We're a small start-up doing survey work for quarries, farms and power lines, and battery drones keep coming home after half an hour. I want our own petrol-electric hybrid six-rotor mapping drone. Flying on pump petrol mix with the mapping camera on, it should stay up for an hour and a half. It also has to lift 1.6 kg of payload in all, camera and its mount included, because some customers will bring a second sensor. Keep it under 20 kg at take-off with everything on and a full tank. We plan on about 60 a year, but the first few need to be in users' hands soon, and I expect we'll change things after they've flown them.

Crews work out of a van. Packed, it has to fit a space 700 x 700 mm and 850 mm high, and getting it in or out of that state must need no tools and leave no loose parts. It will land on stubble and rubble, so I want 200 mm of free height under the lowest part when it stands. Summer days reach 35 °C and it may hover in still air. The camera has to hold the horizon or look straight down while the drone flies forward, nose down by up to 20 degrees.

Some safety points I won't trade. If the engine quits at full weight, there must be three minutes of power left to come down. On the ground, someone must be able to cut power to the rotors by hand, even if the flight computer has hung. And people will spill petrol when they fill it, so a spill mustn't get into the electrics.

The designer's answer:

**How much power, and how heavy**

I start with hover, because mass, fuel and power chase each other. I take 22 inch propellers, 279.5 mm in radius, so each disc is 0.245 m². At 16 kg a rotor lifts 26.2 N, which ideally takes 26.2^1.5 / √(2 × 1.2 × 0.245) = 175 W. With 0.54 for propeller, motor and controller together, six need about 1.95 kW.

The rotors could be driven from the engine by belts, but each needs its own fast speed control and must sit on an arm that packs away. So the engine turns only a generator, and a 48 V bus feeds six direct-drive motors. Two 6S 4 Ah packs in series share the bus. They cover gusts, start the engine and bring the drone down if it stops.

The engine is rated at 2.4 N m. At 9,000 rpm that is 2.26 kW on the shaft, about 2.0 kW after losses. It is a 32 cc two-stroke of 2.6 kW.

My mass budget is 12.8 kg dry with camera. Adding up the parts in aluminium, I estimate 14.5 kg, and I size on that. The 3.1 litre tank adds 2.3 kg, and the rest of the payload 1.1 kg: 17.9 kg. Carbon plates and tubes would win back part of the excess. I stay with aluminium because clinch nuts press straight into the plates, the cradle takes threads, and a changed hole pattern is only a new laser file.

**Six arms that pack away**

Rotors on a 600 mm radius stand 600 mm apart, which leaves 41 mm between tips. Open, the drone is 1,759 mm across, so the arms must fold. The hinges lie 182 mm from the centre with 418 mm of arm beyond. Swung sideways until it lies square to its old direction, an arm would still reach √(182² + 418²) = 456 mm from the centre, over 900 mm across. Folded down, the arms hang beside the landing gear. The blades fold back along them first, so the propellers stay on.

Folding down also settles the lock. Peak thrust is 54 N, or 54 × 0.418 = 22.6 N m at the hinge. With the pin at the lower edge, lift closes the joint: wings on the arm socket press on the hinge block, about 24 mm above the pin, with some 940 N. The sprung latch carries only the hanging arm. An arm that folded upwards would put the whole 22.6 N m on its latch. Disc springs on the pin take out side play and slow the fall.

The arm tube is 22 mm with a 1 mm wall. At the socket's mouth 54 N × 380 mm on a section modulus of 331 mm³ gives 62 MPa, where 7075-T6 yields near 500, and the rotor rises under 4 mm. The hinge block sits between two 2 mm plates, 35 mm apart. They share the moment as a couple of about 670 N in their own planes, which thin sheet carries well.

With 0.65 for the propeller alone, 54 N at 5,400 rpm takes 517 / 0.65 = 795 W, or 1.4 N m against the motor's peak of 1.6. Torque follows thrust, so hover at 17.9 kg needs about 0.76 against 0.9 rated. Two 688 bearings carry each shaft. The speed controller sits in the pod, with the pod's cover as its heat spreader in the downwash.

**A hot engine, a tank and electronics in one stack**

Inside the body the engine would heat the packs and shake the autopilot. I hang it under the belly on a 3 mm cradle with four pairs of rubber bushes, each captive between a flange and a washer wider than its hole. The price is long legs. The cylinder points down. Still air can't cool it in hover, so a fan on the crank blows through a shroud and round the fins. The shroud is nylon only where the air is still cool; round the cylinder it becomes sheet aluminium.

The engine shakes at 117 to 183 Hz between 7,000 and 11,000 rpm. I put the ignition unit close to the engine's foot, where the cradle is stiff. I estimate the cradle's first bending at 230 Hz, still to be tested.

The tank sits on top at the centre, so balance barely changes as it empties. Its funnel floor feeds a pickup that enters from above, so no fitting lies under fuel. Between tank and electrics is the canopy's closed roof, dished, with a gutter that drains over one rear side. A strip of nitrile foam on the deck seals its rim, rubber rings on the tank posts seal the screw holes, and foam plugs close the slots above the hinge blocks. The strip can't lift the canopy: the four pads under the tank press it down with 2,700 mm² of the same foam, squeezed about as much, against 1,530 mm² under the rim.

The struts lean out 20 degrees to skids 560 mm apart. A 3 g landing on two legs puts 263 N on each. With a 149 mm lever to the socket's mouth and a modulus of 270 mm³, that is 145 MPa in 6061 tube, which yields at about 240.

The camera hangs ahead of the engine on four soft dampers and three direct-drive gimbal motors. Roll and tilt pass through the centre of mass they carry, so 0.05 N m should be enough for each.

**Making sixty, and changing them**

Plates, webs and brackets are laser-cut, some bent. Hinge blocks, sockets and pods are milled, with corner radii that cutters can leave. Posts and shafts are turned. The nose, shroud, tees and intake elbow are printed in nylon powder, which needs no tool and is easily revised. The vacuum-formed canopy, the rotomoulded tank and the pressed rubber feet do need tools, so I fix those shapes first. Engine, carburettor, the cores of generator and motors, propellers, gimbal motors, packs and autopilot are bought.

Each arm's loom runs inside its tube and lies in a U behind the hinge block, with 49 mm of slack, of which a fold draws 29. Fuel hoses run down outside the covers from self-closing couplings. The generator joins the bus through one plug and a slack bow.

Arms are built on the bench and screwed to the lower plate. Webs and upper plate follow, then the power board through a hatch, the pack tray, legs, generator set, gimbal, mast, canopy and tank. For service, once hoses and leads are off, four screws free the tank and canopy, and four more lower the generator set. The packs charge in place through a rear socket.

**Against the brief**

- Ninety minutes with the camera: missed on paper in hover with the engine at 9,000 rpm. At 16.8 kg in 35 °C air, with 35 W for camera and electronics, it takes 2.2 kW, so the packs help until about 0.9 kg of fuel is gone, with some 60 Wh. About 2.1 kg of usable fuel over 3.0 kWh allows 0.70 kg/kWh. For that help and the climb the packs may give only 22 Wh, 178 less the 156 kept for an engine failure, so the generator must give at least 2.2 kW by itself. At 10,000 rpm the engine's 2.4 N m would yield that. Whether both can hold it has to be tested, and the test must watch the packs too.
- 1.6 kg payload: the lift is met, 324 N of thrust against 176 N of weight. Sustained power is missed with a full tank: at 35 °C hover and electronics take 2.4 kW, and the packs drain. On 2.0 kW such flights must start with about 0.4 litre at most, less if measured hover power outruns the generator. A full tank needs a larger engine and generator, giving at least 2.4 kW without the packs; their added weight has to be worked in. A second sensor also has no mounting holes or power outlet of its own yet; the lower plate and power board must get them, at a spot still to be found clear of muffler, legs and folded arms.
- Under 20 kg: met on the estimate of 17.9 kg, to be weighed.
- Packed size: met, about 621 x 604 x 735 mm in a space of 700 x 700 x 850. The two side arms stop at 82 degrees to keep their blades off the struts, and set the width.
- No tools or loose parts: met. No tools are needed, and arms and blades stay on. The arming key, pulled to switch the packs off, would be a loose part, so a cord ties it to a screw of its socket.
- 200 mm underneath: met, 224 mm under the plug cap.
- 35 °C in still air: to be tested in hover, with cylinder head, generator, speed controllers and power board measured against their ratings. Whatever runs too hot needs more air or a larger heat spreader.
- Camera: the angles are met in forward flight, with tilt from 30 degrees up to 90 down, where 20 up and 70 down are needed. But when it holds the horizon with the nose 20 degrees down, the front propellers come into the picture. Clearing them takes a long boom or a much narrower lens: do you need that view clear? Braking nose-up, it can't look straight down.
- Three minutes without engine: 178 Wh, 80% used, at 2.4 kW gives 3.6 minutes with full packs; to be tested. Packs drained by a heavy take-off wouldn't give it. So a shunt on the power board measures their current, and the autopilot counts their charge and lands, engine running, before they fall below 156 Wh: 120 for three minutes plus the unused fifth. Measured hover power must correct that figure.
- Hand cut-off: met on paper by a hand-held radio stop, to be tested beside the running engine. A loop through the stop button, the arming key and the radio stop's own receiver opens all six rotor switches without the autopilot. The button alone would miss the need: it lies about 40 mm below the blades' plane, between the rear rotors, so it can't be reached safely while they turn. The radio stop works from outside them. At 10 m its 10 mW, or 10 dBm, loses about 52 dB in free air, which leaves -42 dBm for a receiver that needs -100. The receiver opens the loop only on a coded command, sent by pressing two buttons together, so neither a lost signal nor a knocked button trips it in flight. A dead link then goes unnoticed, so crews must try the stop before each start. The separate ignition switch stops only the engine.
- Spilt petrol: missed until the nose is sealed too, then to be tested with water. The closed roof and gutter lead it outside. But the canopy's rim stands 1 mm off the deck, and without seals some would creep under it or down past the four tank screws. Above each hinge block a slot would also let it into the power board's bay. The foam strip, rubber rings and foam plugs close rim, screw holes and slots. They hold warm air in as well, so they must be in place for the heat test too; a canopy sample must be tried with pump petrol, which can crack ASA. One way in is still open: the canopy's front, right below the filler, stands about 2 mm behind the nose's rear edge. Petrol running down it can get into the nose's open back, onto the pilot's camera and the leads to the power board. Nitrile foam round that edge must close the gap.
- 60 a year: the processes suit it; not costed. Having the first few out soon isn't shown: I still need delivery times for the canopy, tank and feet tools and the bought parts.

The nose's seal, the larger engine and generator and the second sensor's fittings aren't in the model that follows. The seal must be in before anyone fills the tank. The others can wait while users carry only the camera, provided the present engine and generator prove good for 2.2 kW; what to do about the propellers in the picture hangs on your answer.

design.py (build123d, millimetres) builds the pieces and their assembly, and ends with product, the parts list, where each made piece names the folder of its shop programs. Its other words: bodies: what moves as one, the first standing still; joins: how the copies of a body hold; joints: a tree, each at 0 in the pose drawn; stops: copies that meet at the end of a range; loops: pins that close a linkage; springs: their two ends; cables: drawn only; order: each copy with the way it comes from, and how far; show: about six seconds of the product at work; yearly: how many are made in a year; spec: the ratings, loads, sizes and flows of such a product; drives: what moves each axis; tools: tool points with their payload; balances: it walks, flies, swims or balances. Part 1 of 5:

FILE: design.py
"""Folding petrol-electric hybrid hexacopter. The nose points to -y; arm 1 lies along +x."""

import functools
import math

from build123d import *


# ---- Threads and screws
PITCH = {2.5: 0.45, 3: 0.5, 4: 0.7, 5: 0.8, 8: 1.25}
CORE = {2.5: 2.05, 3: 2.5, 4: 3.3, 5: 4.2}  # tap drills
CLEAR = {2.5: 2.9, 3: 3.4, 4: 4.5, 5: 5.5}
RUN_OUT = 3  # pitches of drilled hole under a blind thread
LEAD_IN = 0.5
BUTTON = {3: (5.7, 1.65, 2), 4: (7.6, 2.2, 2.5), 5: (9.5, 2.75, 3)}  # ISO 7380: head, height, key
SOCKET = {2.5: (4.5, 2.5, 2), 3: (5.5, 3, 2.5), 4: (7, 4, 3), 5: (8.5, 5, 4)}  # ISO 4762

# ---- Rotor layout
ARMS = range(6)
ARM_STEP = 60
ROTOR_R = 600
ARM_Z = 498
PROP_POSE = (12, 20, 78, 112, 112, 43)  # each blade's angle from its arm

PLATE_T = 2
PLATE_BREAK = 0.3  # the chamfer on both faces of the plates' outlines and windows
BELLY_Z = 482
BAY_H = 35
FLOOR_Z = BELLY_Z + PLATE_T
ROOF_Z = FLOOR_Z + BAY_H
DECK_Z = ROOF_Z + PLATE_T
PLATE_FLAT, PLATE_CORNER = 156, 166  # from the centre to a side, and to a clipped corner
WEB_IN, WEB_L = 150.5, 129
TAB_AT, TAB_L, TAB_PLAY, TAB_LEAD = 35, 20, 0.3, 1
TONGUE_W, TONGUE_Y = 64, -227
STANDOFF_D, STANDOFF_TAP = 6, 8
STANDOFFS = [(sx * x, sy * y) for x, y in ((28, 116), (128, 30)) for sx in (1, -1) for sy in (1, -1)]
PANEL_Z = BAY_H / 2
KEY_W, KEY_H, KEY_SCREW_X, KEY_BACK, KEY_FRONT = 21, 11, 15, 14, 16  # XT90 panel sockets of arming key and generator
TETHER_EYE = (0.5, 8)  # thickness, and how far its barrel stands out
CUT_SWITCH_X, SERVICE_X, DISARM_X = -50, -30, 42
SERVICE_D, SERVICE_BACK, DISARM_D, DISARM_BACK = 12, 14, 16, 20
WAY_D = 12  # cable ways in the plates
HOSE_ANGLE, HOSE_R, HOSE_EAR_W = 30, 168, 32
HOSE_TIES = [(72, 24, 90), (10, -106, 0)]  # place and heading
LOOM_TIE_R, LOOM_TIE_D, TIE_HOLE, TIE_H = 76, 9, 4.8, 14
FEED_D, RETURN_D = 6, 5  # fuel hoses of 3 and 2.5 mm bore
GENERATOR_PLUG = (0, -84)
CONTROL_WAY = (0, 78)
MAST_WAY, SENDER_WAY = (-112, 82), (112, 82)
RADIO_WAYS = [(110, -50), (110, 50), (-110, 50)]  # the last is the stop receiver's
ANTENNAS, ANTENNA_HOLE, ANTENNA_D, ANTENNA_L = [(26, -136), (26, 136)], 6.5, 8, 70  # under the belly, one before and one behind the engine
SMA_D, SMA_STUD_L, SMA_GRIP, SMA_NUT = 6.35, 9, 4.5, (8, 1.6)  # SMA bulkhead jack: its nut holds it in the plate, and the antenna seats on its end
BAY_VENT = (-20, 20, 94, 118, 10)  # lets the board's warm air out, and passes the packs' balance leads
HATCH, TRAY = (-77, 77, -84, 76, 20), (-86, 86, -94, 86, 12)  # the board is changed through a hatch under the pack tray
TRAY_SCREWS = [(x, y) for x in (-79, 79) for y in (-86, 78)]
TRAY_Z = DECK_Z + PLATE_T
TRAY_WAYS, TRAY_WAY_D = [(0, -55), (0, 55)], 20
PACK_WAY_X, PACK_WAY_Y = 58, -69
ACCESS_D = 9  # over the legs' screws
CLINCH_HOLE = 4.2  # for M3 self-clinching nuts and standoffs

# ---- Fold, in a frame at its pin: x along the arm, z up
PIVOT_R, PIVOT_DROP = 182, 15
PIVOT_Z = ARM_Z - PIVOT_DROP
PIN_D, PIN_COLLAR_D, PIN_PLAY = 6, 8, 0.03
DISC_STACK = (12.5, 6.2, 2.2)  # three nested disc springs, 2.4 high when free: 1.8 kN on the bushes' flanges brake the fold with 1.6 N m
FOLD_RANGE, SIDE_FOLD_RANGE = 90, 82  # a stop screw holds the side arms' blades off the struts
BLOCK_BACK, BLOCK_FACE, BLOCK_W, BLOCK_GAP = -54, -4, 38, 22
BLOCK_LOW, BLOCK_TOP = FLOOR_Z - PIVOT_Z, ROOF_Z - PIVOT_Z
BLOCK_SCREWS = [(x, y) for x in (-48, -27) for y in (-15, 15)]
BLOCK_TAP = 8
BLOCK_PINS, PIN_SLIP = [(-37.5, -15), (-37.5, 15)], 3.1  # spring pins aim the arm on the lower plate
BLOCK_WINDOW = (-37.5, 12, 25)  # middle, length, height
SLOT_PLUG = (-26, -15.5)  # nitrile foam that closes the slot over the bridge, behind the arm's hood; drawn as squeezed, cut 1 mm wider and higher
EAR_R = 7
HEEL_BACK, HEEL_FACE, HEEL_LOW = -13, -6.5, -17
STOP_SCREW_Z = -13.5
BRIDGE_BACK, BRIDGE_LOW, BRIDGE_TOP = -17, 23, 29
RAMP, RAMP_W = 2.5, 10  # at 45 degrees: it lifts the latch as the arm is raised
SIDE_R, END_R = 3.5, 5.5  # inside corners that the cutters leave
KNUCKLE_R, KNUCKLE_W = 6, 19.8
BUSH_D, BUSH_L, BUSH_FLANGE, BUSH_FLANGE_T = 8, 8, 12, 1  # flanged bush 6 x 8 x 8
FORK_FAR = KNUCKLE_W / 2 + BUSH_FLANGE_T  # the pin draws the knuckle against this ear
SHOULDER_X, SHOULDER_LOW = 6, 12
SLEEVE_D, SLEEVE_END, TUBE_START = 27, 38, 6
LUG_W, LUG_START, STOP_END = 10, 24, 15.5
PINCH_AT, PINCH_SEAT = (31, -2.5), 6
SLIT_W, SLIT_SAW = 1, 50
SLIT_AT = (40, -14)  # where the saw's centre stops
CROSS_SLIT = (23, 11.5)  # place and reach of the slit that frees the clamp's jaws
LOOM_WAY = 14
HOOD_BACK, HOOD_LOW, HOOD_TOP = -15, 29.5, 51
LATCH_X, LATCH_D, LATCH_PLAY, LATCH_TRAVEL = -10, 6, 0.04, 5.5
LATCH_TIP, LATCH_HEAD_L, LATCH_ROOF, LATCH_GUIDE = 24, 11, 48, 13
LATCH_BORE, LATCH_STEM_WAY, LATCH_HOLE = 5.8, 3.2, 6.4
SPRING_D, SPRING_WIRE, SPRING_COILS, SPRING_FREE = 5.5, 0.5, 8, 18
SPRING_L = LATCH_ROOF - LATCH_TIP - LATCH_HEAD_L
KNOB_D, KNOB_H, KNOB_TAP, LATCH_THREAD_L = 11, 11, 6.5, 7

TUBE_D, TUBE_WALL, SEAT_PLAY = 22, 1, 0.1
CLOCK_IN, CLOCK_PIN = 10, (3, 6)  # a spring pin near each end keeps the rotor upright

# ---- Motor pod, in a frame on the rotor's axis at the arm's height
POD_R, POD_H, POD_WALL, POD_ROOF = 35, 26, 2, 3
POD_TAIL, POD_TAIL_W, POD_HIP = -68, 30, (-60, 22)
POD_SEAT_END, POD_ROOM_END = -45, -42
POD_BOSS_R = 4.5
POD_CLOCK = (POD_SEAT_END - CLOCK_IN, 0)
COVER_SCREWS = [(29.5, 0), (-50, 17.5), (-50, -17.5)]
COVER_TAP = 6
POD_CENTRE_HOLE, POD_PILOT = 14.5, (16.1, 1.2)  # the lower bearing stands out of the motor and centres it here
PHASE_WAY, PHASE_WAY_D = (-27.5, 0), 10
TUBE_L = ROTOR_R + POD_SEAT_END - PIVOT_R - TUBE_START
ESC_X, ESC_SIZE, ESC_PAD_T = -8, (42, 28, 14), 0.5
ESC_SCREWS = [(-22, 0), (6, 0)]
LAMP_X, LAMP_D, LAMP_T, LAMP_WAY, LAMP_WAY_D = -2, 50, 2, (19, 0), 4

# ---- Rotor motor, in a frame on the pod's top
BASE_D, BASE_T, BASE_TUBE_D, BASE_TUBE_H, BASE_STEP = 79, 5, 22, 17, (25, 8)
MOTOR_PCD = 32
BASE_WINDOWS = (8, 21, 34, 5, 3.5)  # count, inner and outer radius, spoke, corner
BEARING_688 = (8, 16, 5)
BEARING_SPAN, BEARING_IN, BEARING_LIP_D = 16, -1, 14
JOURNAL_D, HOUSING_D = 8.004, 16  # k5 and J7
STATOR_D, STATOR_STACK, STATOR_TEETH = 68, 7, 24
BELL_D, BELL_LOW, BELL_FLOOR, BELL_TOP, BELL_HUB = 78, 6, 18.5, 21, (28, 25)
BELL_WINDOWS = (6, 16, 33, 5, 3.5)
MAGNET_RING = (75, 69, 10)  # outside, inside, height
MAGNET_TOP = 16.5
SHAFT_END, SHAFT_HEAD, SHAFT_PRESS, PILOT = -3.7, (11, 1.5), 0.03, (4, 6)
CLIP_GROOVE, CLIP_SLOT, CLIP_T = 7.6, 0.9, 0.8  # DIN 471, 8 mm
PROP_R, PROP_HUB_D, PROP_HUB_H, PROP_PCD = 279.5, 40, 13, 18
BLADE_PIVOT, BLADE_PIN, BLADE_FOLD = 13, 4, 80  # the blades fold back along the arm for transport
BLADE_NECK_W, BLADE_NECK_END, HUB_CHEEK = 14, 35, 3
TOP_RPM = 5400  # 54 N a rotor, at 81% of the motor's free speed on 44.4 V
PROP_ROWS = [(32, 12, 5, 3), (43, 22, 5, 12), (56, 35, 4.8, 18), (75, 46, 4.5, 19), (110, 50, 4, 15), (160, 45, 3.2, 11), (215, 34, 2.4, 8), (255, 23, 1.6, 7), (PROP_R, 7, 0.8, 6)]  # radius, chord, thickness, pitch angle
PROP_CAP_T = 2

SKID_X, SKID_Z, SKID_D, SKID_WALL, SKID_HALF = 280, 15, 16, 1.5, 292
LEG_Y, LEG_LEAN, STRUT_D = 55, 20, 20
LEG_AXIS_L = (BELLY_Z - SKID_Z) / math.cos(math.radians(LEG_LEAN))
LEG_TOP_X = SKID_X - LEG_AXIS_L * math.sin(math.radians(LEG_LEAN))
LEG_SLEEVE_D, LEG_SLEEVE_L, LEG_SEAT = 26, 61, 10
LEG_FLANGE = (-26, 12, 30, 8)  # inboard, outboard, width, depth along the strut
LEG_RIB_W, LEG_RIB_TOP, LEG_RIB_TIP, LEG_ROOT_R = 8, 34, 21, 7.5
LEG_WINDOW = ((20.5, -29, 4.5), (17.5, -42, 3.2))
LEG_PINCH, LEG_SLIT_AT, LEG_CROSS_SLIT = (17, -55), (32.5, -58), (-48, 5)  # the clamp
LEG_SCREWS, LEG_TAP = [(-18, -9), (-18, 9), (26, 0)], 9
TEE_D, TEE_L, TEE_H, TEE_SEAT, TEE_PLAY = 23, 60, 45, 11, 0.2
TEE_LUG, TEE_LUG_D, TEE_LUG_W, TEE_SLIT = (17.5, 16.5), 9, 11, 2  # the clamp
STRUT_L = LEG_AXIS_L - LEG_SEAT - TEE_SEAT
FOOT_D, FOOT_END_D, FOOT_GRIP, FOOT_GROOVES = 30, 21, 0.6, 12
CAP_L, CAP_DEPTH, CAP_BELLY = 55, 45, 27
CUSHION_L, CUSHION_Y = 28, 140

# ---- Canopy and tank: rows of height, centre to side, centre to corner
CANOPY_SKIRT = ((0, 155, 163), (21, 153, 161))
CANOPY_CROWN = ((19, 146, 154), (71, 138, 146))
CANOPY_WALL, CANOPY_EDGE, CANOPY_GAP = 1.5, 3.5, 1  # it rests on the posts' seals, with its trimmed rim on a foam strip
RIM_SEAL, POST_SEAL_T = (0.5, 3), 1  # the strip's reach outside the rim, and its width; 1.5 thick when free
CANOPY_TOP_Z = DECK_Z + CANOPY_CROWN[1][0]
GUTTER_W, GUTTER_DRAFT, GUTTER_FALL, GUTTER_R = 18, 20, 0.5, 4
POSTS, POST_D, POST_TAP = [(x, y) for x in (55, -55) for y in (105, -105)], 12, 10
POST_L = CANOPY_CROWN[1][0] - CANOPY_WALL - POST_SEAL_T
FLATS_AF, FLATS_L = 10, 8  # for a spanner, on tank posts and hangers
TANK_PAD_D, TANK_PAD_T, TANK_GAP = 30, 5, 3.5  # foam, squeezed by 30%
TANK_Z = CANOPY_TOP_Z + TANK_GAP
TANK_ROWS = ((0, 132, 140), (21, 142, 150), (50, 141, 149))
TANK_H = TANK_ROWS[2][0]
TANK_WALL, TANK_EDGE = 3, 6
SUMP_R, SUMP_FLOOR_R, SUMP_DEPTH = 100, 20, 18  # the floor is a funnel, which keeps the pickup under fuel in a tilt
CROWN_R, CROWN_TOP_R, CROWN_H = 84, 40, 6  # stiffens the top and carries the fittings
WELL_D, WELL_MOUTH_D = 7, 10  # the screws pass through the tank in moulded wells
SLEEVE_TUBE, SLEEVE_HOLE = (6, 0.75), 6.3  # sleeves take the screws' force through tank, shroud and intake elbow
TANK_SLEEVE_L = POST_SEAL_T + CANOPY_WALL + TANK_GAP + TANK_H
NECK_D, NECK_H, NECK_ROOT_R, NECK_BORE = 40, 16, 2, 35.5
SPOUT_L, SPOUT_GRIP, SPOUT_FLANGE = 13, 0.1, (42, 3.6)  # a metal filler neck, clamped in the moulded one, carries the thread
SPOUT_RING, SPOUT_GROOVE = (32, 2), (32.4, -11, -8.3)  # its O-ring: bore and cord; the groove: diameter, and where it lies
NECK_CLIP_Z, CLIP_W = 9, 6
FILLER_THREAD, FILLER_PITCH = 27, 2
FILLER = (0, -108)
PICKUP, SENDER = (0, 0), (0, 27)  # both go in from the top, above the fuel
TANK_PORT_D, STEM_D, TANK_BUSH_LIP = 16, 12, 2
FEED_Y, RETURN_Y, COUPLING_Z, COUPLING_END = -2.5, 3.5, 8, 24  # on the pickup's head
FILLER_CAP_D, FILLER_CAP_H, FILLER_SPIGOT_L, VENT_D = 50, 11, 14, 4
FILLER_SEAL_T, FILLER_SEAL_D, SEAL_SEAT = 2, 33, (38, 1.6)  # squeezed by 20% when the cap meets the neck

# ---- Nose
NOSE_BACK, NOSE_ROOT, NOSE_TIP = -156.5, (32, 44), (32, 31)  # half width and height
NOSE_WALL, NOSE_CHAMFER = 2, 5
NOSE_SCREWS = [(-26, -170), (26, -170)]
EYE_X, EYE_H, EYE_D = 6, 15, 7
SENSOR_Y, SENSOR_SIZE, SENSOR_SCREWS = -218, (28, 12, 23), [(-8, -218), (8, -218)]

# ---- Satellite mast
MAST_ANGLE, MAST_R, MAST_EAR_W = 150, 182, 38
MAST_D, MAST_WALL, MAST_L = 6, 1, 222
MAST_BASE_D, MAST_BASE_H, MAST_SEAT, MAST_SET_Z = 14, 28, 6, 20
MAST_STUD_L, MAST_FOOT_L, MAST_WAY_D = 10, 14, 4
MAST_HOLE, MAST_PILOT = 8.4, (8.2, 1.4)
MAST_FLANGE, MAST_PIN_R = (24, 4.5), 9  # a spring pin through the flange fixes the compass's heading
MAST_HEAD_H, MAST_HEAD_SEAT = 16, 12
PUCK_D, PUCK_H = 46, 19

# ---- Generator set, in a frame where the cylinder's axis meets the crank's
ENGINE_AT = (-15, 22, 348)
CRADLE_Z, CRADLE_T = 402, 3
CRADLE_FRONT, CRADLE_BACK, CRADLE_HALF = -68, 120, 103
CRADLE_WINDOWS = [(-84, 44, 20, 110), (22, 84, 52, 44), (-42, -28, 26, 40), (56, -22, 30, 24)]
HANGERS = [(-68, -52), (68, -52), (-62, 106), (62, 106)]
HANGER_D, HANGER_FLANGE_D, HANGER_SPIGOT_D, HANGER_TAP = 12, 20, 10, 10
MOUNT_D, MOUNT_H, MOUNT_NECK_D = 20, 12, 14  # drawn as fitted, squeezed by 10%
CASE_R, CASE_LEFT, CASE_RIGHT, CASE_PILOT = 34, -29, 27, 26
FOOT_SCREWS = [(x, y) for x in (-14, 14) for y in (-18, 18)]
PORT_Y, PORT_Z, PORT_D = 42, -43, 16
HEAD_Z = -80
DUCT_T, DUCT_LEFT, DUCT_TOP, DUCT_BEND_R, DUCT_SLANT = 1, -36, -24, 6, 20  # sheet metal, where the shroud comes near the cylinder
INSULATOR, INSULATOR_T = (-26, 26, PORT_Z - 17, PORT_Z + 17), 10
CARB_FACE, CARB_L, CARB_SCREWS = PORT_Y + DUCT_T + INSULATOR_T, 32, [(-16.5, -49), (16.5, -49)]
PULSE, PULSE_D = (-12, -35.5), 2.5  # crankcase pulses work the carburettor's pump
MUFFLER_BACK, MUFFLER_SCREWS = 98, [(-14, PORT_Z), (14, PORT_Z)]  # behind the shroud
SPACER_T, SHIELD_T, SHIELD = 5, 1, (-33, 37, -78, 30)
MUFFLER_FLANGE = PORT_Y + DUCT_T + SPACER_T + SHIELD_T
SHROUD_R, SHROUD_LEFT, SHROUD_RIGHT, SHROUD_LOW, SHROUD_WALL = 45, -55, 31, -86, 2
SHROUD_KNEE, SHROUD_SOLE, SHROUD_RAKE = -62, 36, 7
SHROUD_PCD, SHROUD_EYE_D, SHROUD_OPEN_Y, SHROUD_GAP = 75, 48, 38, 2  # the heat shield closes its back; a gap parts it from the duct
SHROUD_LIP_Z, SHROUD_SEAT_D = 23, 9  # the blunt lip of its open back, and flat seats for the engine's bosses
SHROUD_PANEL, PLUG_WAY_D = (46, 24, 6, 1), 24  # width, height, corner, rise
GUARD_D, GUARD_TOP_D, GUARD_H, GUARD_EAR_T = 66, 52, 18, 4
FAN_D, FAN_BACK, FAN_W, FAN_HUB_L, FAN_VANES = 64, -36, 14, 10, 10
FAN_DISC, FAN_HUB_D, FAN_EYE_D, VANE_T, VANE_R, VANE_SWEEP = 3, 20, 35, 2, 24, 25
FAN_SEAT_D, FAN_KEY_TOP = 10, 6.4
TRIGGER_R, TRIGGER_ANGLE, TRIGGER_MAGNET = 27, 21, (4, 3)  # this magnet in the keyed fan passes the pickup once a turn, 28 degrees before top dead centre
BACK_PLATE, TRIGGER_T, TRIGGER_LEAD_Y = CASE_LEFT - 3, 3, -38
TRIGGER_SCREWS = [(-37, -7.5), (-37, 7.5)]
ELBOW_Y, ELBOW_DRUM_D, ELBOW_PIPE_D, ELBOW_TOP = -103, 45, 26, -10
FILTER_D, FILTER_LOW, FILTER_TOP, FILTER_NECK = 59, -3, 49, (25.6, 33, -20, -13)  # neck: bore, outside, lower and upper end
CRANK_D, TAPER_START, TAPER_L, TAPER, CRANK_STUD_L = 15, 68, 14, 1 / 5, 12
KEY_WIDE, KEY_TOP = 3, 8.6
CARRIER_D, CARRIER_L, CARRIER_PILOT, GEN_PCD = 54, 18, (34, 10), 44
GEN_STATOR_D, GEN_STACK, GEN_TEETH = 90, 17, 18  # the generator
GEN_BELL_D, GEN_BELL_START, GEN_BELL_TOP, GEN_HUB_D = 104, 39, 73, 34
GEN_RING, GEN_RING_TOP = (100, 91, 21), 64
GEN_WINDOWS = (9, 19, 44, 5, 3.5)
THROTTLE_Y, LEVER_X, LEVER_L, LEVER_T, THROTTLE_SWING = -66, 41, 14, 3, 75  # throttle, servo and link
LINK_L, LINK_T = 120, 5.5
SERVO_Y, SERVO_Z = ENGINE_AT[1] + THROTTLE_Y, ENGINE_AT[2] + PORT_Z + LINK_L
SPLINE_D, SPLINE_TEETH, SPLINE_START, SPLINE_END, HORN_FACE = 5.9, 25, 11.8, 15.5, 17  # standard 25T servo spline
SERVO_X = ENGINE_AT[0] + LEVER_X + LEVER_T - HORN_FACE  # the underside of its ears
SERVO_MID, SERVO_CASE, SERVO_HOLES = 10, (40.4, 20), (49.5, 10)  # standard servo: the case's middle lies behind the output
BRACKET_W, BRACKET_H, BRACKET_FOOT, BRACKET_SCREWS = 62, 36, 20, [(-14, -22), (-14, 22)]
RECTIFIER_AT, RECTIFIER_SIZE, RECTIFIER_SCREWS = (-38, 50), (68, 88, 50), [(x, y) for x in (-44, -14) for y in (0, 100)]
IGNITION_AT, IGNITION_SIZE = (40, 26), (28, 44, 20)  # close to the engine's foot, where the cradle is stiff
IGNITION_SCREWS = [(IGNITION_AT[0], IGNITION_AT[1] + y) for y in (-28, 28)]
EAR_T = 3  # of the generator controller and the ignition unit
HT_WAY, TRIGGER_WAY, LINK_WAY = (85, -8), (16, 4), (32, -54)  # the pickup lead's bush holds it off the generator bell's rim
GEN_WAY, GEN_WAY_D = (13.5, 22), 14

# ---- Gimbal, in a frame on the pan axis at the camera's middle
GIMBAL_AT = (0, -204, 369)
GIMBAL_MOTOR_D, GIMBAL_HALF, GIMBAL_PCD, GIMBAL_WAY = 35, 8, 20, 8
DAMPER_D, DAMPER_H, DAMPERS = 15, 15, [(x, y) for x in (-24, 24) for y in (-13, 13)]
PAN_TOP = BELLY_Z - DAMPER_H - PLATE_T - GIMBAL_AT[2]
PAN_LOW = PAN_TOP - 2 * GIMBAL_HALF
GIMBAL_T, GIMBAL_BEND_R, GIMBAL_BAR_W = 3, 4, 22
ROLL_BACK = 52
ROLL_FRONT = ROLL_BACK - 2 * GIMBAL_HALF
TILT_IN = 27
TILT_OUT = TILT_IN + 2 * GIMBAL_HALF
ROLL_X, TILT_Y = 9, -10  # these axes pass through the centre of mass of what they carry
YOKE_RISE = ROLL_FRONT - TILT_Y
CAMERA_W, CAMERA_H, CAMERA_L, LENS_D, LENS_RIM_D, LENS_TIP = 44, 44, 48, 42, 51, -64
TRAY_W, TRAY_REACH, CAMERA_SCREWS = 30, -16, [(x, y) for x in (-10, 10) for y in (-5, 5)]
ROLL_RANGE, TILT_UP, TILT_DOWN = 40, 30, 90
STOP_R, STOP_PIN, STOP_EAR_W, STOP_PAST = 21, (3, 22), 5, 14  # ears stand so many degrees past each end of a range, and meet the pin after 3
STABILISER_SIZE = (12, 26, 5)

# ---- Electrics under the covers
BOARD_D, BOARD_T, BOARD_HOLE, BOARD_POST_H = 124, 1.6, 3.2, 6
BOARD_SCREWS = [(x, y) for x in (-47, 47) for y in (-27, 27)]
BOARD_Z = FLOOR_Z + BOARD_POST_H
OUTLET_R, XT30_PITCH = 48, 5  # the pins of the six XT30 outlets
SIGNAL_R, SIGNAL_TURN = 54, (16, -16, 16, 16, -16, 16)  # the six signal sockets, from their arms
PACK_PADS, GENERATOR_PADS = [(-8, 47), (8, 47)], [(-8, -49), (8, -49)]
PILOT_HEADER, GIMBAL_HEADER, NOSE_HEADER, STOP_HEADER, RECEIVER_HEADER = (0, -28), (-21, -21), (21, -21), (-26, 17.5), (-40, 13)
PACK_X, PACK_Y, PACK_SIZE, PACK_PAD_T = 51, 15, (43, 138, 42), 2
STRAP_W, STRAP_T, STRAP_YS = 20, 1, (-18, 48)
PILOT_SIZE, FOAM_T = (44, 84, 16), 3
RADIO_X, RADIO_SIZE, RADIO_PAD_T = 108, (28, 50, 12), 0.5
FUSE_Y, FUSE_SIZE, FUSE_SCREW_X = -79, (56, 20, 16), 20

UP = (Align.CENTER, Align.CENTER, Align.MIN)
CUT = Mode.SUBTRACT
X, Y, Z = Vector(1, 0, 0), Vector(0, 1, 0), Vector(0, 0, 1)
SIDE = Plane.XZ  # sketches of x and z; it faces -y
END = Plane.YZ  # sketches of y and z; it faces +x


# ---------------------------------------------------------------- Features


def polar(r, angle, across=0):
    c, s = math.cos(math.radians(angle)), math.sin(math.radians(angle))
    return (r * c - across * s, r * s + across * c)


def ring_of(diameter, count=4, start=45):
    return [polar(diameter / 2, start + 360 * k / count) for k in range(count)]


def facing(at, way):
    """A place whose z points that way."""
    return Plane(origin=at, z_dir=way).location


def rod(d, z0, z1, mode=Mode.ADD):
    with Locations((0, 0, z0)):
        Cylinder(d / 2, z1 - z0, align=UP, mode=mode)


def slab(x0, x1, y0, y1, z0, z1, mode=Mode.ADD):
    with Locations((x0, y0, z0)):
        Box(x1 - x0, y1 - y0, z1 - z0, align=Align.MIN, mode=mode)


def patch(x0, x1, y0, y1, r=0, mode=Mode.ADD):
    with Locations(((x0 + x1) / 2, (y0 + y1) / 2)):
        RectangleRounded(x1 - x0, y1 - y0, r, mode=mode) if r else Rectangle(x1 - x0, y1 - y0, mode=mode)


def holes(places, d):
    with Locations(*places):
        Circle(d / 2, mode=CUT)


def tapped(d, depth):
    """A blind thread into -z, with the drilled hole under it."""
    rod(d, -depth, 0, CUT)
    rod(CORE[d], -depth - RUN_OUT * PITCH[d], 0, CUT)


def lead_in(d, size=LEAD_IN):
    with Locations((0, 0, -size)):
        Cone(d / 2, d / 2 + size, size, align=UP, mode=CUT)


def nearest(shapes, *points):
    return [min(shapes, key=lambda s: (s.center() - Vector(p)).length) for p in points]


def turned(outline):
    """A round piece about z, from its half section of radius and height."""
    with BuildPart() as piece:
        with BuildSketch(SIDE):
            Polygon(*outline, align=None)
        revolve(axis=Axis.Z)
    return piece.part


def sleeve(outside, inside, length):
    with BuildPart() as piece:
        rod(outside, 0, length)
        rod(inside, 0, length, CUT)
    return piece.part


def hexagon(flat, corner):
    """Corners of a hexagon that is clipped square to each arm."""
    half = 2 * (flat - corner * math.cos(math.radians(30)))
    return [polar(corner, ARM_STEP * k, side * half) for k in ARMS for side in (-1, 1)]


def hex_body(rows, inset=0.0, low=0.0, high=0.0):
    """A faceted body through rows; inset draws its sides in, low and high move its ends."""
    moved = lambda end, inner, by: [a + (b - a) * by / (inner[0] - end[0]) for a, b in zip(end, inner)]
    with BuildPart() as body:
        for z, flat, corner in (moved(rows[0], rows[1], low), *rows[1:-1], moved(rows[-1], rows[-2], high)):
            with BuildSketch(Plane.XY.offset(z)):
                Polygon(*hexagon(flat - inset, corner - inset), align=None)
        loft(ruled=True)
    return body.part


def windows(count, inner, outer, spoke, corner):
    """The openings between the spokes of a wheel; the first lies on +x."""
    with BuildSketch() as openings:
        Circle(outer)
        Circle(inner, mode=CUT)
        with PolarLocations(outer / 2 + 1, count, 180 / count):
            Rectangle(outer, spoke, mode=CUT)
        fillet(openings.vertices().filter_by(lambda v: abs(v.Y) > 0.01), corner)
    return openings.sketch


def post(d, length, thread, depth):
    with BuildPart() as piece:
        add(turned(post_outline(d, length) + [(0, length), (0, 0)]))
        with Locations(facing((0, 0, length), Z), facing((0, 0, 0), -Z)):
            tapped(thread, depth)
    return piece.part


def spanner_flats(top):
    with PolarLocations(0, 2):
        slab(-FLATS_AF, FLATS_AF, FLATS_AF / 2, FLATS_AF, top - FLATS_L, top, CUT)


def post_outline(d, length):
    return [(d / 2 - 0.3, 0), (d / 2, 0.3), (d / 2, length - 0.3), (d / 2 - 0.3, length)]


# ---------------------------------------------------------------- Centre frame

BLOCK_HOLES = [polar(PIVOT_R + x, ARM_STEP * k, y) for k in ARMS for x, y in BLOCK_SCREWS]
LEGS = [(1, -1), (1, 1), (-1, 1), (-1, -1)]
LEG_HOLES = [(sx * (LEG_TOP_X + x), sy * LEG_Y + y) for sx, sy in LEGS for x, y in LEG_SCREWS]
DAMPER_HOLES = [(x, GIMBAL_AT[1] + y) for x, y in DAMPERS]
MAST_AT = polar(MAST_R, MAST_ANGLE)
HOSE_WAY = polar(HOSE_R, HOSE_ANGLE)
LOWER_WAYS = [CONTROL_WAY, MAST_WAY, SENDER_WAY, GIMBAL_AT[:2]]
PIN_HOLES = [polar(PIVOT_R + x, ARM_STEP * k, y) for k in ARMS for x, y in BLOCK_PINS] + [polar(MAST_R + MAST_PIN_R, MAST_ANGLE)]
TIE_HOLES = [polar(LOOM_TIE_R, ARM_STEP * k) for k in ARMS] + [tie[:2] for tie in HOSE_TIES]
TRAY_HOLES = [*TRAY_WAYS, (-PACK_WAY_X, PACK_WAY_Y), (PACK_WAY_X, PACK_WAY_Y)]
FUSE_HOLES = [(-FUSE_SCREW_X, FUSE_Y), (FUSE_SCREW_X, FUSE_Y)]


def frame_holes():
    holes(BLOCK_HOLES, CLEAR[4])
    holes(STANDOFFS, CLEAR[3])
    with PolarLocations(WEB_IN + PLATE_T / 2, 6, 30):
        with Locations((0, -TAB_AT), (0, TAB_AT)):
            Rectangle(PLATE_T + TAB_PLAY, TAB_L + TAB_PLAY, mode=CUT)


def socket_opening(x, y):
    """For an XT90 panel socket."""
    with Locations((x, y)):
        Rectangle(KEY_W + 0.4, KEY_H + 0.4, mode=CUT)
    holes([(x - KEY_SCREW_X, y), (x + KEY_SCREW_X, y)], CLEAR[3])


def make_lower_plate():
    with BuildPart() as plate:
        with BuildSketch() as flat:
            Polygon(*hexagon(PLATE_FLAT, PLATE_CORNER), align=None)
            half = TONGUE_W / 2
            Polygon((-half, 0), (-half, TONGUE_Y + NOSE_CHAMFER), (NOSE_CHAMFER - half, TONGUE_Y), (half - NOSE_CHAMFER, TONGUE_Y), (half, TONGUE_Y + NOSE_CHAMFER), (half, 0), align=None)
            for reach, width, angle in ((MAST_R, MAST_EAR_W, MAST_ANGLE), (HOSE_R, HOSE_EAR_W, HOSE_ANGLE)):
                with Locations(polar(reach / 2, angle)):
                    SlotCenterToCenter(reach, width, rotation=angle)
            fillet(flat.vertices().filter_by(lambda v: math.hypot(v.X, v.Y) < HOSE_R + 0.5), 3)
            frame_holes()
            holes(LEG_HOLES + DAMPER_HOLES, CLEAR[4])
            holes(HANGERS, CLEAR[5])
            holes(NOSE_SCREWS + SENSOR_SCREWS, CLEAR[3])
            holes(BOARD_SCREWS, CLINCH_HOLE)
            holes(LOWER_WAYS, WAY_D)
            holes([MAST_AT], MAST_HOLE)
            holes([HOSE_WAY], TRAY_WAY_D)
            holes(PIN_HOLES, PIN_SLIP)
            holes(TIE_HOLES, TIE_HOLE)
            holes(ANTENNAS, ANTENNA_HOLE)
            socket_opening(*GENERATOR_PLUG)
        extrude(amount=PLATE_T)
    return plate.part


def make_upper_plate():
    with BuildPart() as plate:
        with BuildSketch() as flat:
            Polygon(*hexagon(PLATE_FLAT, PLATE_CORNER), align=None)
            fillet(flat.vertices(), 3)
            frame_holes()
            holes(POSTS, CLEAR[4])
            holes(LEG_HOLES, ACCESS_D)
            holes(TRAY_SCREWS, CLINCH_HOLE)
            patch(*HATCH, CUT)
            holes(RADIO_WAYS, WAY_D)
            patch(*BAY_VENT, CUT)
        extrude(amount=PLATE_T)
    return plate.part


def make_pack_tray():
    with BuildPart() as tray:
        with BuildSketch():
            patch(*TRAY)
            holes(TRAY_SCREWS + FUSE_HOLES, CLEAR[3])
            holes(TRAY_HOLES, TRAY_WAY_D)
            with Locations(*[(sx * PACK_X + side * (PACK_SIZE[0] / 2 + 1), y) for sx in (1, -1) for side in (1, -1) for y in STRAP_YS]):
                Rectangle(3, STRAP_W + 2, mode=CUT)
        extrude(amount=PLATE_T)
    return tray.part


def web(openings=lambda: None):
    with BuildPart() as piece:
        with BuildSketch() as flat:
            patch(-WEB_L / 2, WEB_L / 2, 0, BAY_H - TAB_PLAY)
            with Locations((-TAB_AT, BAY_H / 2), (TAB_AT, BAY_H / 2)):
                Rectangle(TAB_L, BAY_H + 2 * PLATE_T)
            chamfer(flat.vertices().filter_by(lambda v: not -1 < v.Y < BAY_H + 1), TAB_LEAD)
            openings()
        extrude(amount=PLATE_T)
    return piece.part


def make_side_web():
    return web()


def make_front_web():
    return web(lambda: holes([(0, PANEL_Z)], TRAY_WAY_D))


def make_rear_panel():
    def openings():
        socket_opening(0, PANEL_Z)
        holes([(CUT_SWITCH_X, PANEL_Z)], 6.2)
        holes([(SERVICE_X, PANEL_Z)], SERVICE_D + 0.2)
        holes([(DISARM_X, PANEL_Z)], DISARM_D + 0.2)

    return web(openings)


def make_standoff():
    return post(STANDOFF_D, BAY_H, 3, STANDOFF_TAP)


# ---------------------------------------------------------------- Fold and latch


def block_side():
    with BuildSketch() as side:
        patch(BLOCK_BACK, BLOCK_FACE, BLOCK_LOW, BLOCK_TOP)
        Polygon((HEEL_BACK, HEEL_LOW), (HEEL_FACE, HEEL_LOW), polar(EAR_R, -55), (0, BLOCK_LOW), (HEEL_BACK, BLOCK_LOW), align=None)
        Circle(EAR_R)
        fillet(nearest(side.vertices(), (BLOCK_FACE, EAR_R), (HEEL_BACK, BLOCK_LOW)), SIDE_R)
        with Locations((BLOCK_WINDOW[0], (BLOCK_LOW + BLOCK_TOP) / 2)):
            RectangleRounded(*BLOCK_WINDOW[1:], END_R, mode=CUT)
    return side.sketch


def make_hinge_block():
    side = block_side()
    with BuildPart() as block:
        extrude(SIDE * side, amount=BLOCK_W / 2, both=True)
        with BuildSketch(Plane.XY.offset(BLOCK_LOW)):  # open between the cheeks
            patch(BLOCK_BACK - 10, BRIDGE_BACK, -BLOCK_GAP / 2, BLOCK_GAP / 2, END_R)
        extrude(amount=BAY_H, mode=CUT)
        slab(BLOCK_BACK, BLOCK_FACE, -BLOCK_GAP / 2, BLOCK_GAP / 2, BRIDGE_TOP, BLOCK_TOP, CUT)
        with BuildSketch(END.offset(HEEL_FACE)):  # the knuckle's room
            patch(FORK_FAR - BLOCK_GAP, FORK_FAR, HEEL_LOW - 10, BRIDGE_LOW, END_R)
        extrude(amount=2 * EAR_R, mode=CUT)
        with Locations(facing((0, 0, PIVOT_DROP), X)):
            rod(LOOM_WAY, BRIDGE_BACK - END_R, HEEL_FACE, CUT)
        with Locations((LATCH_X, 0, BRIDGE_TOP)):
            rod(LATCH_HOLE, PIVOT_DROP - BRIDGE_TOP, 0, CUT)
            lead_in(LATCH_HOLE)
        with BuildSketch(SIDE):
            Polygon((BLOCK_FACE, BRIDGE_TOP - RAMP), (BLOCK_FACE, BRIDGE_TOP), (BLOCK_FACE - RAMP, BRIDGE_TOP), align=None)
        extrude(amount=RAMP_W / 2, both=True, mode=CUT)
        with Locations(*[(BLOCK_FACE, side * RAMP_W / 2, BRIDGE_TOP) for side in (1, -1)]):
            lead_in(0, RAMP)
        with Locations(*BLOCK_PINS):
            rod(CLOCK_PIN[0], BLOCK_LOW, PIVOT_DROP, CUT)
        with Locations(facing((HEEL_FACE, 0, STOP_SCREW_Z), X)):
            rod(3, HEEL_BACK - HEEL_FACE, 0, CUT)
        with Locations(*[facing((x, y, z), way) for x, y in BLOCK_SCREWS for z, way in ((BLOCK_TOP, Z), (BLOCK_LOW, -Z))]):
            tapped(4, BLOCK_TAP)
        for side, d in ((1, PIN_D), (-1, PIN_COLLAR_D)):
            with Locations(facing((0, side * BLOCK_W / 2, 0), side * Y)):
                rod(d, -BLOCK_W / 2, 0, CUT)  # H7
                lead_in(d)
    return block.part


def make_slot_plug():
    with BuildPart() as plug:
        slab(*SLOT_PLUG, -BLOCK_GAP / 2, BLOCK_GAP / 2, BRIDGE_TOP, BLOCK_TOP)
    return plug.part


def socket_flange():
    """In y and z. Its wings bear on the block's cheeks and carry the lift."""
    with BuildSketch() as flange:
        patch(-KNUCKLE_W / 2, KNUCKLE_W / 2, HEEL_FACE, HOOD_TOP)
        patch(-BLOCK_W / 2, BLOCK_W / 2, SHOULDER_LOW, BLOCK_TOP)
        fillet(flange.vertices().filter_by(lambda v: abs(v.X) < KNUCKLE_W / 2 + 1 and 0 < v.Y < HOOD_TOP - 1), END_R)
        fillet(flange.vertices().filter_by(lambda v: abs(v.X) > BLOCK_W / 2 - 0.1), 2)
        chamfer(flange.vertices().group_by(Axis.Y)[-1], 3)
    return flange.sketch


def socket_hood():
    flange = socket_flange()
    with BuildSketch() as hood:
        add(flange)
        patch(-KNUCKLE_W / 2, KNUCKLE_W / 2, HOOD_LOW, HOOD_TOP, mode=Mode.INTERSECT)
    return hood.sketch


def socket_barrel():
    with BuildSketch() as barrel:
        with Locations((0, PIVOT_DROP)):
            Circle(SLEEVE_D / 2)
        patch(-LUG_W / 2, LUG_W / 2, HEEL_FACE, PIVOT_DROP)
        fillet(nearest(barrel.vertices(), (-LUG_W / 2, 2), (LUG_W / 2, 2)), END_R)
    return barrel.sketch


def socket_knuckle():
    """In x and z: the round end of the flange, which runs out into the stop face."""
    with BuildSketch() as knuckle:
        Polygon((BLOCK_FACE, SHOULDER_LOW), (BLOCK_FACE, 0), polar(KNUCKLE_R, -95), (SHOULDER_X, HEEL_FACE), (SHOULDER_X, SHOULDER_LOW), align=None)
        Circle(KNUCKLE_R)
        fillet(nearest(knuckle.vertices(), (BLOCK_FACE, KNUCKLE_R - 1)), SIDE_R)
    return knuckle.sketch


NOTCH = (STOP_END, LUG_START, HEEL_FACE - 5, PIVOT_DROP - SLEEVE_D / 2 - 0.3)  # between the stop and the pinch lug


def make_arm_socket():
    flange, hood, barrel, knuckle = socket_flange(), socket_hood(), socket_barrel(), socket_knuckle()
    with BuildPart() as socket:
        extrude(END.offset(BLOCK_FACE) * flange, amount=SHOULDER_X - BLOCK_FACE, dir=X)
        extrude(END.offset(HOOD_BACK) * hood, amount=BLOCK_FACE - HOOD_BACK, dir=X)
        extrude(END.offset(SHOULDER_X) * barrel, amount=SLEEVE_END - SHOULDER_X, dir=X)
        slab(BLOCK_FACE, SHOULDER_X, -KNUCKLE_W / 2, KNUCKLE_W / 2, HEEL_FACE, 0, CUT)
        extrude(SIDE * knuckle, amount=KNUCKLE_W / 2, both=True)
        with BuildSketch(SIDE):
            patch(*NOTCH, SIDE_R)
            Circle(BUSH_D / 2)  # H7
        extrude(amount=BLOCK_W / 2, both=True, mode=CUT)
        with Locations(facing((SLEEVE_END, 0, PIVOT_DROP), X)):
            rod(TUBE_D + SEAT_PLAY, TUBE_START - SLEEVE_END, 0, CUT)
            rod(LOOM_WAY, BLOCK_FACE - SLEEVE_END, 0, CUT)
            lead_in(TUBE_D + SEAT_PLAY)
        with Locations(facing((0, KNUCKLE_W / 2, 0), Y), facing((0, -KNUCKLE_W / 2, 0), -Y)):
            lead_in(BUSH_D)
        pinch(PINCH_AT, LUG_W)
        with BuildSketch(SIDE):
            with Locations((SLIT_AT[0] + SLIT_SAW / 2, SLIT_AT[1])):
                SlotCenterToCenter(SLIT_SAW, SLIT_SAW)
        extrude(amount=SLIT_W / 2, both=True, mode=CUT)
        slab(CROSS_SLIT[0] - SLIT_W / 2, CROSS_SLIT[0] + SLIT_W / 2, -SLEEVE_D, SLEEVE_D, HEEL_FACE, CROSS_SLIT[1], CUT)
        with Locations((TUBE_START + CLOCK_IN, 0, PIVOT_DROP)):
            rod(CLOCK_PIN[0], 0, SLEEVE_D, CUT)
        with Locations((LATCH_X, 0, 0)):
            rod(LATCH_D, HOOD_LOW, HOOD_LOW + LATCH_GUIDE, CUT)  # H7
            rod(LATCH_BORE, HOOD_LOW, LATCH_ROOF, CUT)
            rod(LATCH_STEM_WAY, HOOD_LOW, HOOD_TOP, CUT)
    return socket.part


def pinch(at, width):
    """An M3 screw across a slit lug: spot face and clearance on -y, thread on +y."""
    with Locations(facing((at[0], 0, at[1]), -Y)):
        rod(3, -width, 0, CUT)
        rod(CLEAR[3], 0, width, CUT)
        rod(PINCH_SEAT, width / 2, 2 * width, CUT)


PIN_BACK, PIN_L = -1.5, BLOCK_W + 9
PIN_SHOULDER, PIN_SHANK_END = BLOCK_W / 2 - FORK_FAR, BLOCK_W + DISC_STACK[2] - 0.5
PIN_THREAD, PIN_RELIEF, PIN_KEY = 5, (3.8, 1.3), (4, 4)  # relief: diameter and width; hexagon socket: across and depth


def pivot_pin_outline(stock=0.0):
    collar, r, stud = (PIN_COLLAR_D - PIN_PLAY) / 2 + stock, (PIN_D - PIN_PLAY) / 2 + stock, PIN_THREAD / 2
    return [(collar - LEAD_IN - stock, PIN_BACK), (collar, PIN_BACK + LEAD_IN + stock), (collar, PIN_SHOULDER), (r, PIN_SHOULDER), (r, PIN_SHANK_END - LEAD_IN - stock),
            (stud, PIN_SHANK_END), (stud, PIN_L - LEAD_IN), (stud - LEAD_IN, PIN_L)]


def make_pivot_pin():
    """Its collar slides in the near ear and bears on the bush, so that the nut squeezes the knuckle and not the fork."""
    with BuildPart() as pin:
        add(turned(pivot_pin_outline() + [(0, PIN_L), (0, PIN_BACK)]))
        rod(PIN_D, PIN_SHANK_END, PIN_SHANK_END + PIN_RELIEF[1], CUT)
        rod(PIN_RELIEF[0], PIN_SHANK_END, PIN_SHANK_END + PIN_RELIEF[1])
        with BuildSketch(Plane.XY.offset(PIN_BACK)):
            RegularPolygon(PIN_KEY[0] / 2, 6, major_radius=False)
        extrude(amount=PIN_KEY[1], mode=CUT)
        rod(PIN_KEY[0] - 0.1, PIN_BACK, PIN_BACK + PIN_KEY[1] + 1, CUT)
    return pin.part


LATCH_STEP = LATCH_ROOF - LATCH_TRAVEL - LATCH_TIP  # this shoulder meets the hood's roof
LATCH_L = HOOD_TOP + 5.5 - LATCH_TIP


def latch_pin_outline(stock=0.0):
    r = (LATCH_D - LATCH_PLAY) / 2 + stock
    return [(r - 1 - stock, 0), (r, 1 + stock), (r, LATCH_HEAD_L), (2, LATCH_HEAD_L), (2, LATCH_STEP), (1.5, LATCH_STEP), (1.5, LATCH_L - 0.4), (1.1, LATCH_L)]


def make_latch_pin():
    return turned(latch_pin_outline() + [(0, LATCH_L), (0, 0)])


def knob_outline():
    return [(3.2, 0), (3.5, 0.3), (3.5, 4), (KNOB_D / 2, 6), (KNOB_D / 2, KNOB_H - 1), (KNOB_D / 2 - 1, KNOB_H)]


def make_latch_knob():
    with BuildPart() as knob:
        add(turned(knob_outline() + [(0, KNOB_H), (0, 0)]))
        with Locations(facing((0, 0, 0), -Z)):
            tapped(3, KNOB_TAP)
    return knob.part


def make_latch_spring():
    return sleeve(SPRING_D, SPRING_D - 2 * SPRING_WIRE, SPRING_L)


# ---------------------------------------------------------------- Arm and pod


TUBE_CLOCKS = [(1, CLOCK_IN), (-1, TUBE_L - CLOCK_IN)]  # side and place: on top at the socket, underneath at the pod


def make_arm_tube():
    with BuildPart() as tube:
        add(sleeve(TUBE_D, TUBE_D - 2 * TUBE_WALL, TUBE_L))
        with Locations(*[facing((0, 0, z), side * X) for side, z in TUBE_CLOCKS]):
            rod(CLOCK_PIN[0], 0, TUBE_D, CUT)
    return tube.part


def pod_outline():
    hip = math.degrees(math.atan2(POD_HIP[1], POD_HIP[0]) - math.acos(POD_R / math.hypot(*POD_HIP)))
    touch = polar(POD_R, hip)
    with BuildSketch() as outline:
        with BuildLine():
            ThreePointArc((touch[0], -touch[1]), (POD_R, 0), touch)
            Polyline(touch, POD_HIP, (POD_TAIL, POD_TAIL_W / 2), (POD_TAIL, -POD_TAIL_W / 2), (POD_HIP[0], -POD_HIP[1]), (touch[0], -touch[1]))
        make_face()
    return outline.sketch


def pod_room():
    outline = pod_outline()
    with BuildSketch() as room:
        add(outline)
        offset(amount=-POD_WALL)
        patch(POD_TAIL, POD_ROOM_END, -POD_R, POD_R, mode=CUT)
        holes(COVER_SCREWS[:1], 2 * POD_BOSS_R)
        fillet(room.vertices().filter_by(lambda v: abs(v.Y) > 1 and abs(v.X) > POD_R / 2), END_R)
    return room.sketch


def make_motor_pod():
    outline, room, low, top = pod_outline(), pod_room(), -POD_H / 2, POD_H / 2
    with BuildPart() as pod:
        extrude(outline, amount=top, both=True)
        extrude(Pos(0, 0, low) * room, amount=POD_H - POD_ROOF, dir=Z, mode=CUT)
        with BuildSketch(Plane.XY.offset(top)):
            Circle(POD_CENTRE_HOLE / 2)  # its rim keeps the lower bearing in
            with Locations(*ring_of(MOTOR_PCD)):
                Circle(CLEAR[4] / 2)
            with Locations(PHASE_WAY):
                Circle(PHASE_WAY_D / 2)
        extrude(amount=-POD_ROOF, mode=CUT)
        with Locations((0, 0, top)):
            rod(POD_PILOT[0], -POD_PILOT[1], 0, CUT)
            lead_in(POD_PILOT[0])
        with Locations(facing((POD_TAIL, 0, 0), -X)):
            rod(TUBE_D + SEAT_PLAY, POD_TAIL - POD_SEAT_END, 0, CUT)
            rod(LOOM_WAY, POD_TAIL - POD_ROOM_END, 0, CUT)
            lead_in(TUBE_D + SEAT_PLAY)
        with Locations(*[facing((x, y, low), -Z) for x, y in COVER_SCREWS]):
            tapped(3, COVER_TAP)
        with Locations(POD_CLOCK):
            rod(CLOCK_PIN[0], low, 0, CUT)
    return pod.part


def make_pod_cover():  # also the speed controller's heat spreader
    outline = pod_outline()
    with BuildPart() as cover:
        with BuildSketch():
            add(outline)
            holes(COVER_SCREWS + ESC_SCREWS, CLEAR[3])
            holes([LAMP_WAY], LAMP_WAY_D)
        extrude(amount=PLATE_T)
    return cover.part


def make_pod_lamp():
    """Its back is z = 0."""
    with BuildPart() as lamp:
        with Locations((LAMP_X, 0)):
            rod(LAMP_D, -LAMP_T, 0)
        chamfer(lamp.edges().sort_by(Axis.Z)[0], 1)
        with Locations(*ESC_SCREWS):
            rod(BUTTON[3][0] + 0.8, -LAMP_T, 0, CUT)
    return lamp.part


# ---------------------------------------------------------------- Rotor motor


def base_outline():
    r, step = BASE_TUBE_D / 2, BASE_STEP[0] / 2
    return [(BASE_D / 2 - 0.5, 0), (BASE_D / 2, 0.5), (BASE_D / 2, BASE_T - 0.5), (BASE_D / 2 - 0.5, BASE_T), (step, BASE_T), (step, BASE_STEP[1]), (r, BASE_STEP[1]), (r, BASE_TUBE_H - LEAD_IN), (r - LEAD_IN, BASE_TUBE_H)]


def base_bore():
    r = HOUSING_D / 2  # for both 688 bearings
    return [(BEARING_LIP_D / 2, BASE_TUBE_H), (BEARING_LIP_D / 2, BEARING_SPAN), (r, BEARING_SPAN), (r, LEAD_IN), (r + LEAD_IN, 0)]


def make_motor_base():
    openings = windows(*BASE_WINDOWS)
    with BuildPart() as base:
        add(turned(base_outline() + base_bore()))
        extrude(openings, amount=BASE_T, mode=CUT)
        with Locations(*ring_of(MOTOR_PCD)):
            rod(4, 0, BASE_T, CUT)
    return base.part


def bell_outline(d, low, top, hub, hub_top, edge):
    return [(d / 2 - 0.3, low), (d / 2, low + 0.3), (d / 2, top - edge), (d / 2 - edge, top), (hub / 2, top), (hub / 2, hub_top - 0.5), (hub / 2 - 0.5, hub_top)]

def bell_room(low, floor, ring, ring_top):
    r = ring[0] / 2 + 0.03  # bond line
    return [(r - 1.5, floor), (r - 1.5, ring_top), (r, ring_top), (r, low + LEAD_IN), (r + LEAD_IN, low)]


MOTOR_BELL_OUTLINE = bell_outline(BELL_D, BELL_LOW, BELL_TOP, *BELL_HUB, 2)
MOTOR_BELL_ROOM = bell_room(BELL_LOW, BELL_FLOOR, MAGNET_RING, MAGNET_TOP)
SHAFT_NECK = BELL_HUB[1] - SHAFT_HEAD[1]
HEAD_SEAT_D = SHAFT_HEAD[0] + 0.5


def make_motor_bell():
    openings, r = windows(*BELL_WINDOWS), BEARING_688[0] / 2
    with BuildPart() as bell:
        add(turned(MOTOR_BELL_OUTLINE + [(HEAD_SEAT_D / 2, BELL_HUB[1]), (HEAD_SEAT_D / 2, SHAFT_NECK), (r, SHAFT_NECK), (r, BELL_FLOOR)] + MOTOR_BELL_ROOM))
        extrude(Pos(0, 0, BELL_FLOOR) * openings, amount=BELL_TOP - BELL_FLOOR, mode=CUT)
        with Locations(*ring_of(PROP_PCD, 2, 90)):
            rod(3, BELL_FLOOR, BELL_HUB[1], CUT)
    return bell.part


def shaft_outline(stock=0.0):
    r, head, pilot, top = JOURNAL_D / 2 + stock, SHAFT_HEAD[0] / 2, PILOT[0] / 2 - 0.01, BELL_HUB[1]
    seat = (BEARING_688[0] + SHAFT_PRESS) / 2 + stock
    return [(r - 0.4 - stock, SHAFT_END), (r, SHAFT_END + 0.4 + stock), (r, BELL_FLOOR), (seat, BELL_FLOOR + 0.3), (seat, SHAFT_NECK), (head, SHAFT_NECK), (head, top - 0.1), (pilot, top - 0.1), (pilot, top + PILOT[1] - LEAD_IN), (pilot - LEAD_IN, top + PILOT[1])]


def make_motor_shaft():
    with BuildPart() as shaft:
        add(turned(shaft_outline() + [(0, BELL_HUB[1] + PILOT[1]), (0, SHAFT_END)]))
        rod(SHAFT_HEAD[0], BEARING_IN - CLIP_SLOT, BEARING_IN, CUT)
        rod(CLIP_GROOVE, BEARING_IN - CLIP_SLOT, BEARING_IN)
    return shaft.part


BEARING_SPACER = (15.9, 14, BEARING_SPAN - BEARING_IN - 2 * BEARING_688[2])  # between the outer rings
ROTOR_SPACER = (10.4, 8.1, BELL_FLOOR - BEARING_SPAN)  # between the bell and the upper inner ring, ground to set the end play


def make_bearing_spacer():
    return sleeve(*BEARING_SPACER)


def make_rotor_spacer():
    return sleeve(*ROTOR_SPACER)


def make_propeller_cap():
    with BuildPart() as cap:
        with BuildSketch():
            Circle(PROP_HUB_D / 2)
            holes(ring_of(PROP_PCD, 2, 90), CLEAR[3])
        extrude(amount=PROP_CAP_T)
    return cap.part


def wound_stator(d, bore, stack, teeth, hub):
    """A laminated core from z = 0, with a coil on each tooth."""
    coil = 2 * math.pi * (hub / 2 + 1) / teeth - 0.4
    with BuildPart() as stator:
        with BuildSketch():
            Circle(d / 2)
            Circle(d / 2 - 1.5, mode=CUT)
            with PolarLocations(d / 2, teeth, 180 / teeth):
                Rectangle(5, 1.6, mode=CUT)
            with PolarLocations((d + hub) / 4 - 1, teeth):
                Rectangle((d - hub) / 2, coil / 2)
            Circle(hub / 2)
            Circle(bore / 2, mode=CUT)
        extrude(amount=stack)
        with PolarLocations((d + hub) / 4 - 0.5, teeth):
            slab(-(d - hub) / 4 + 1.5, (d - hub) / 4 - 1.5, -coil / 2, coil / 2, -1.5, stack + 1.5)
    return stator.part


def magnet_ring(outside, inside, height, poles):
    with BuildPart() as ring:
        with BuildSketch():
            Circle(outside / 2)
            Circle(inside / 2, mode=CUT)
            with PolarLocations(inside / 2, poles):
                Rectangle(3, 1.2, mode=CUT)
        extrude(amount=height)
    return ring.part


def make_motor_stator():
    return wound_stator(STATOR_D, BASE_TUBE_D + 0.04, STATOR_STACK, STATOR_TEETH, 40)


def make_motor_magnets():
    return magnet_ring(*MAGNET_RING, 28)
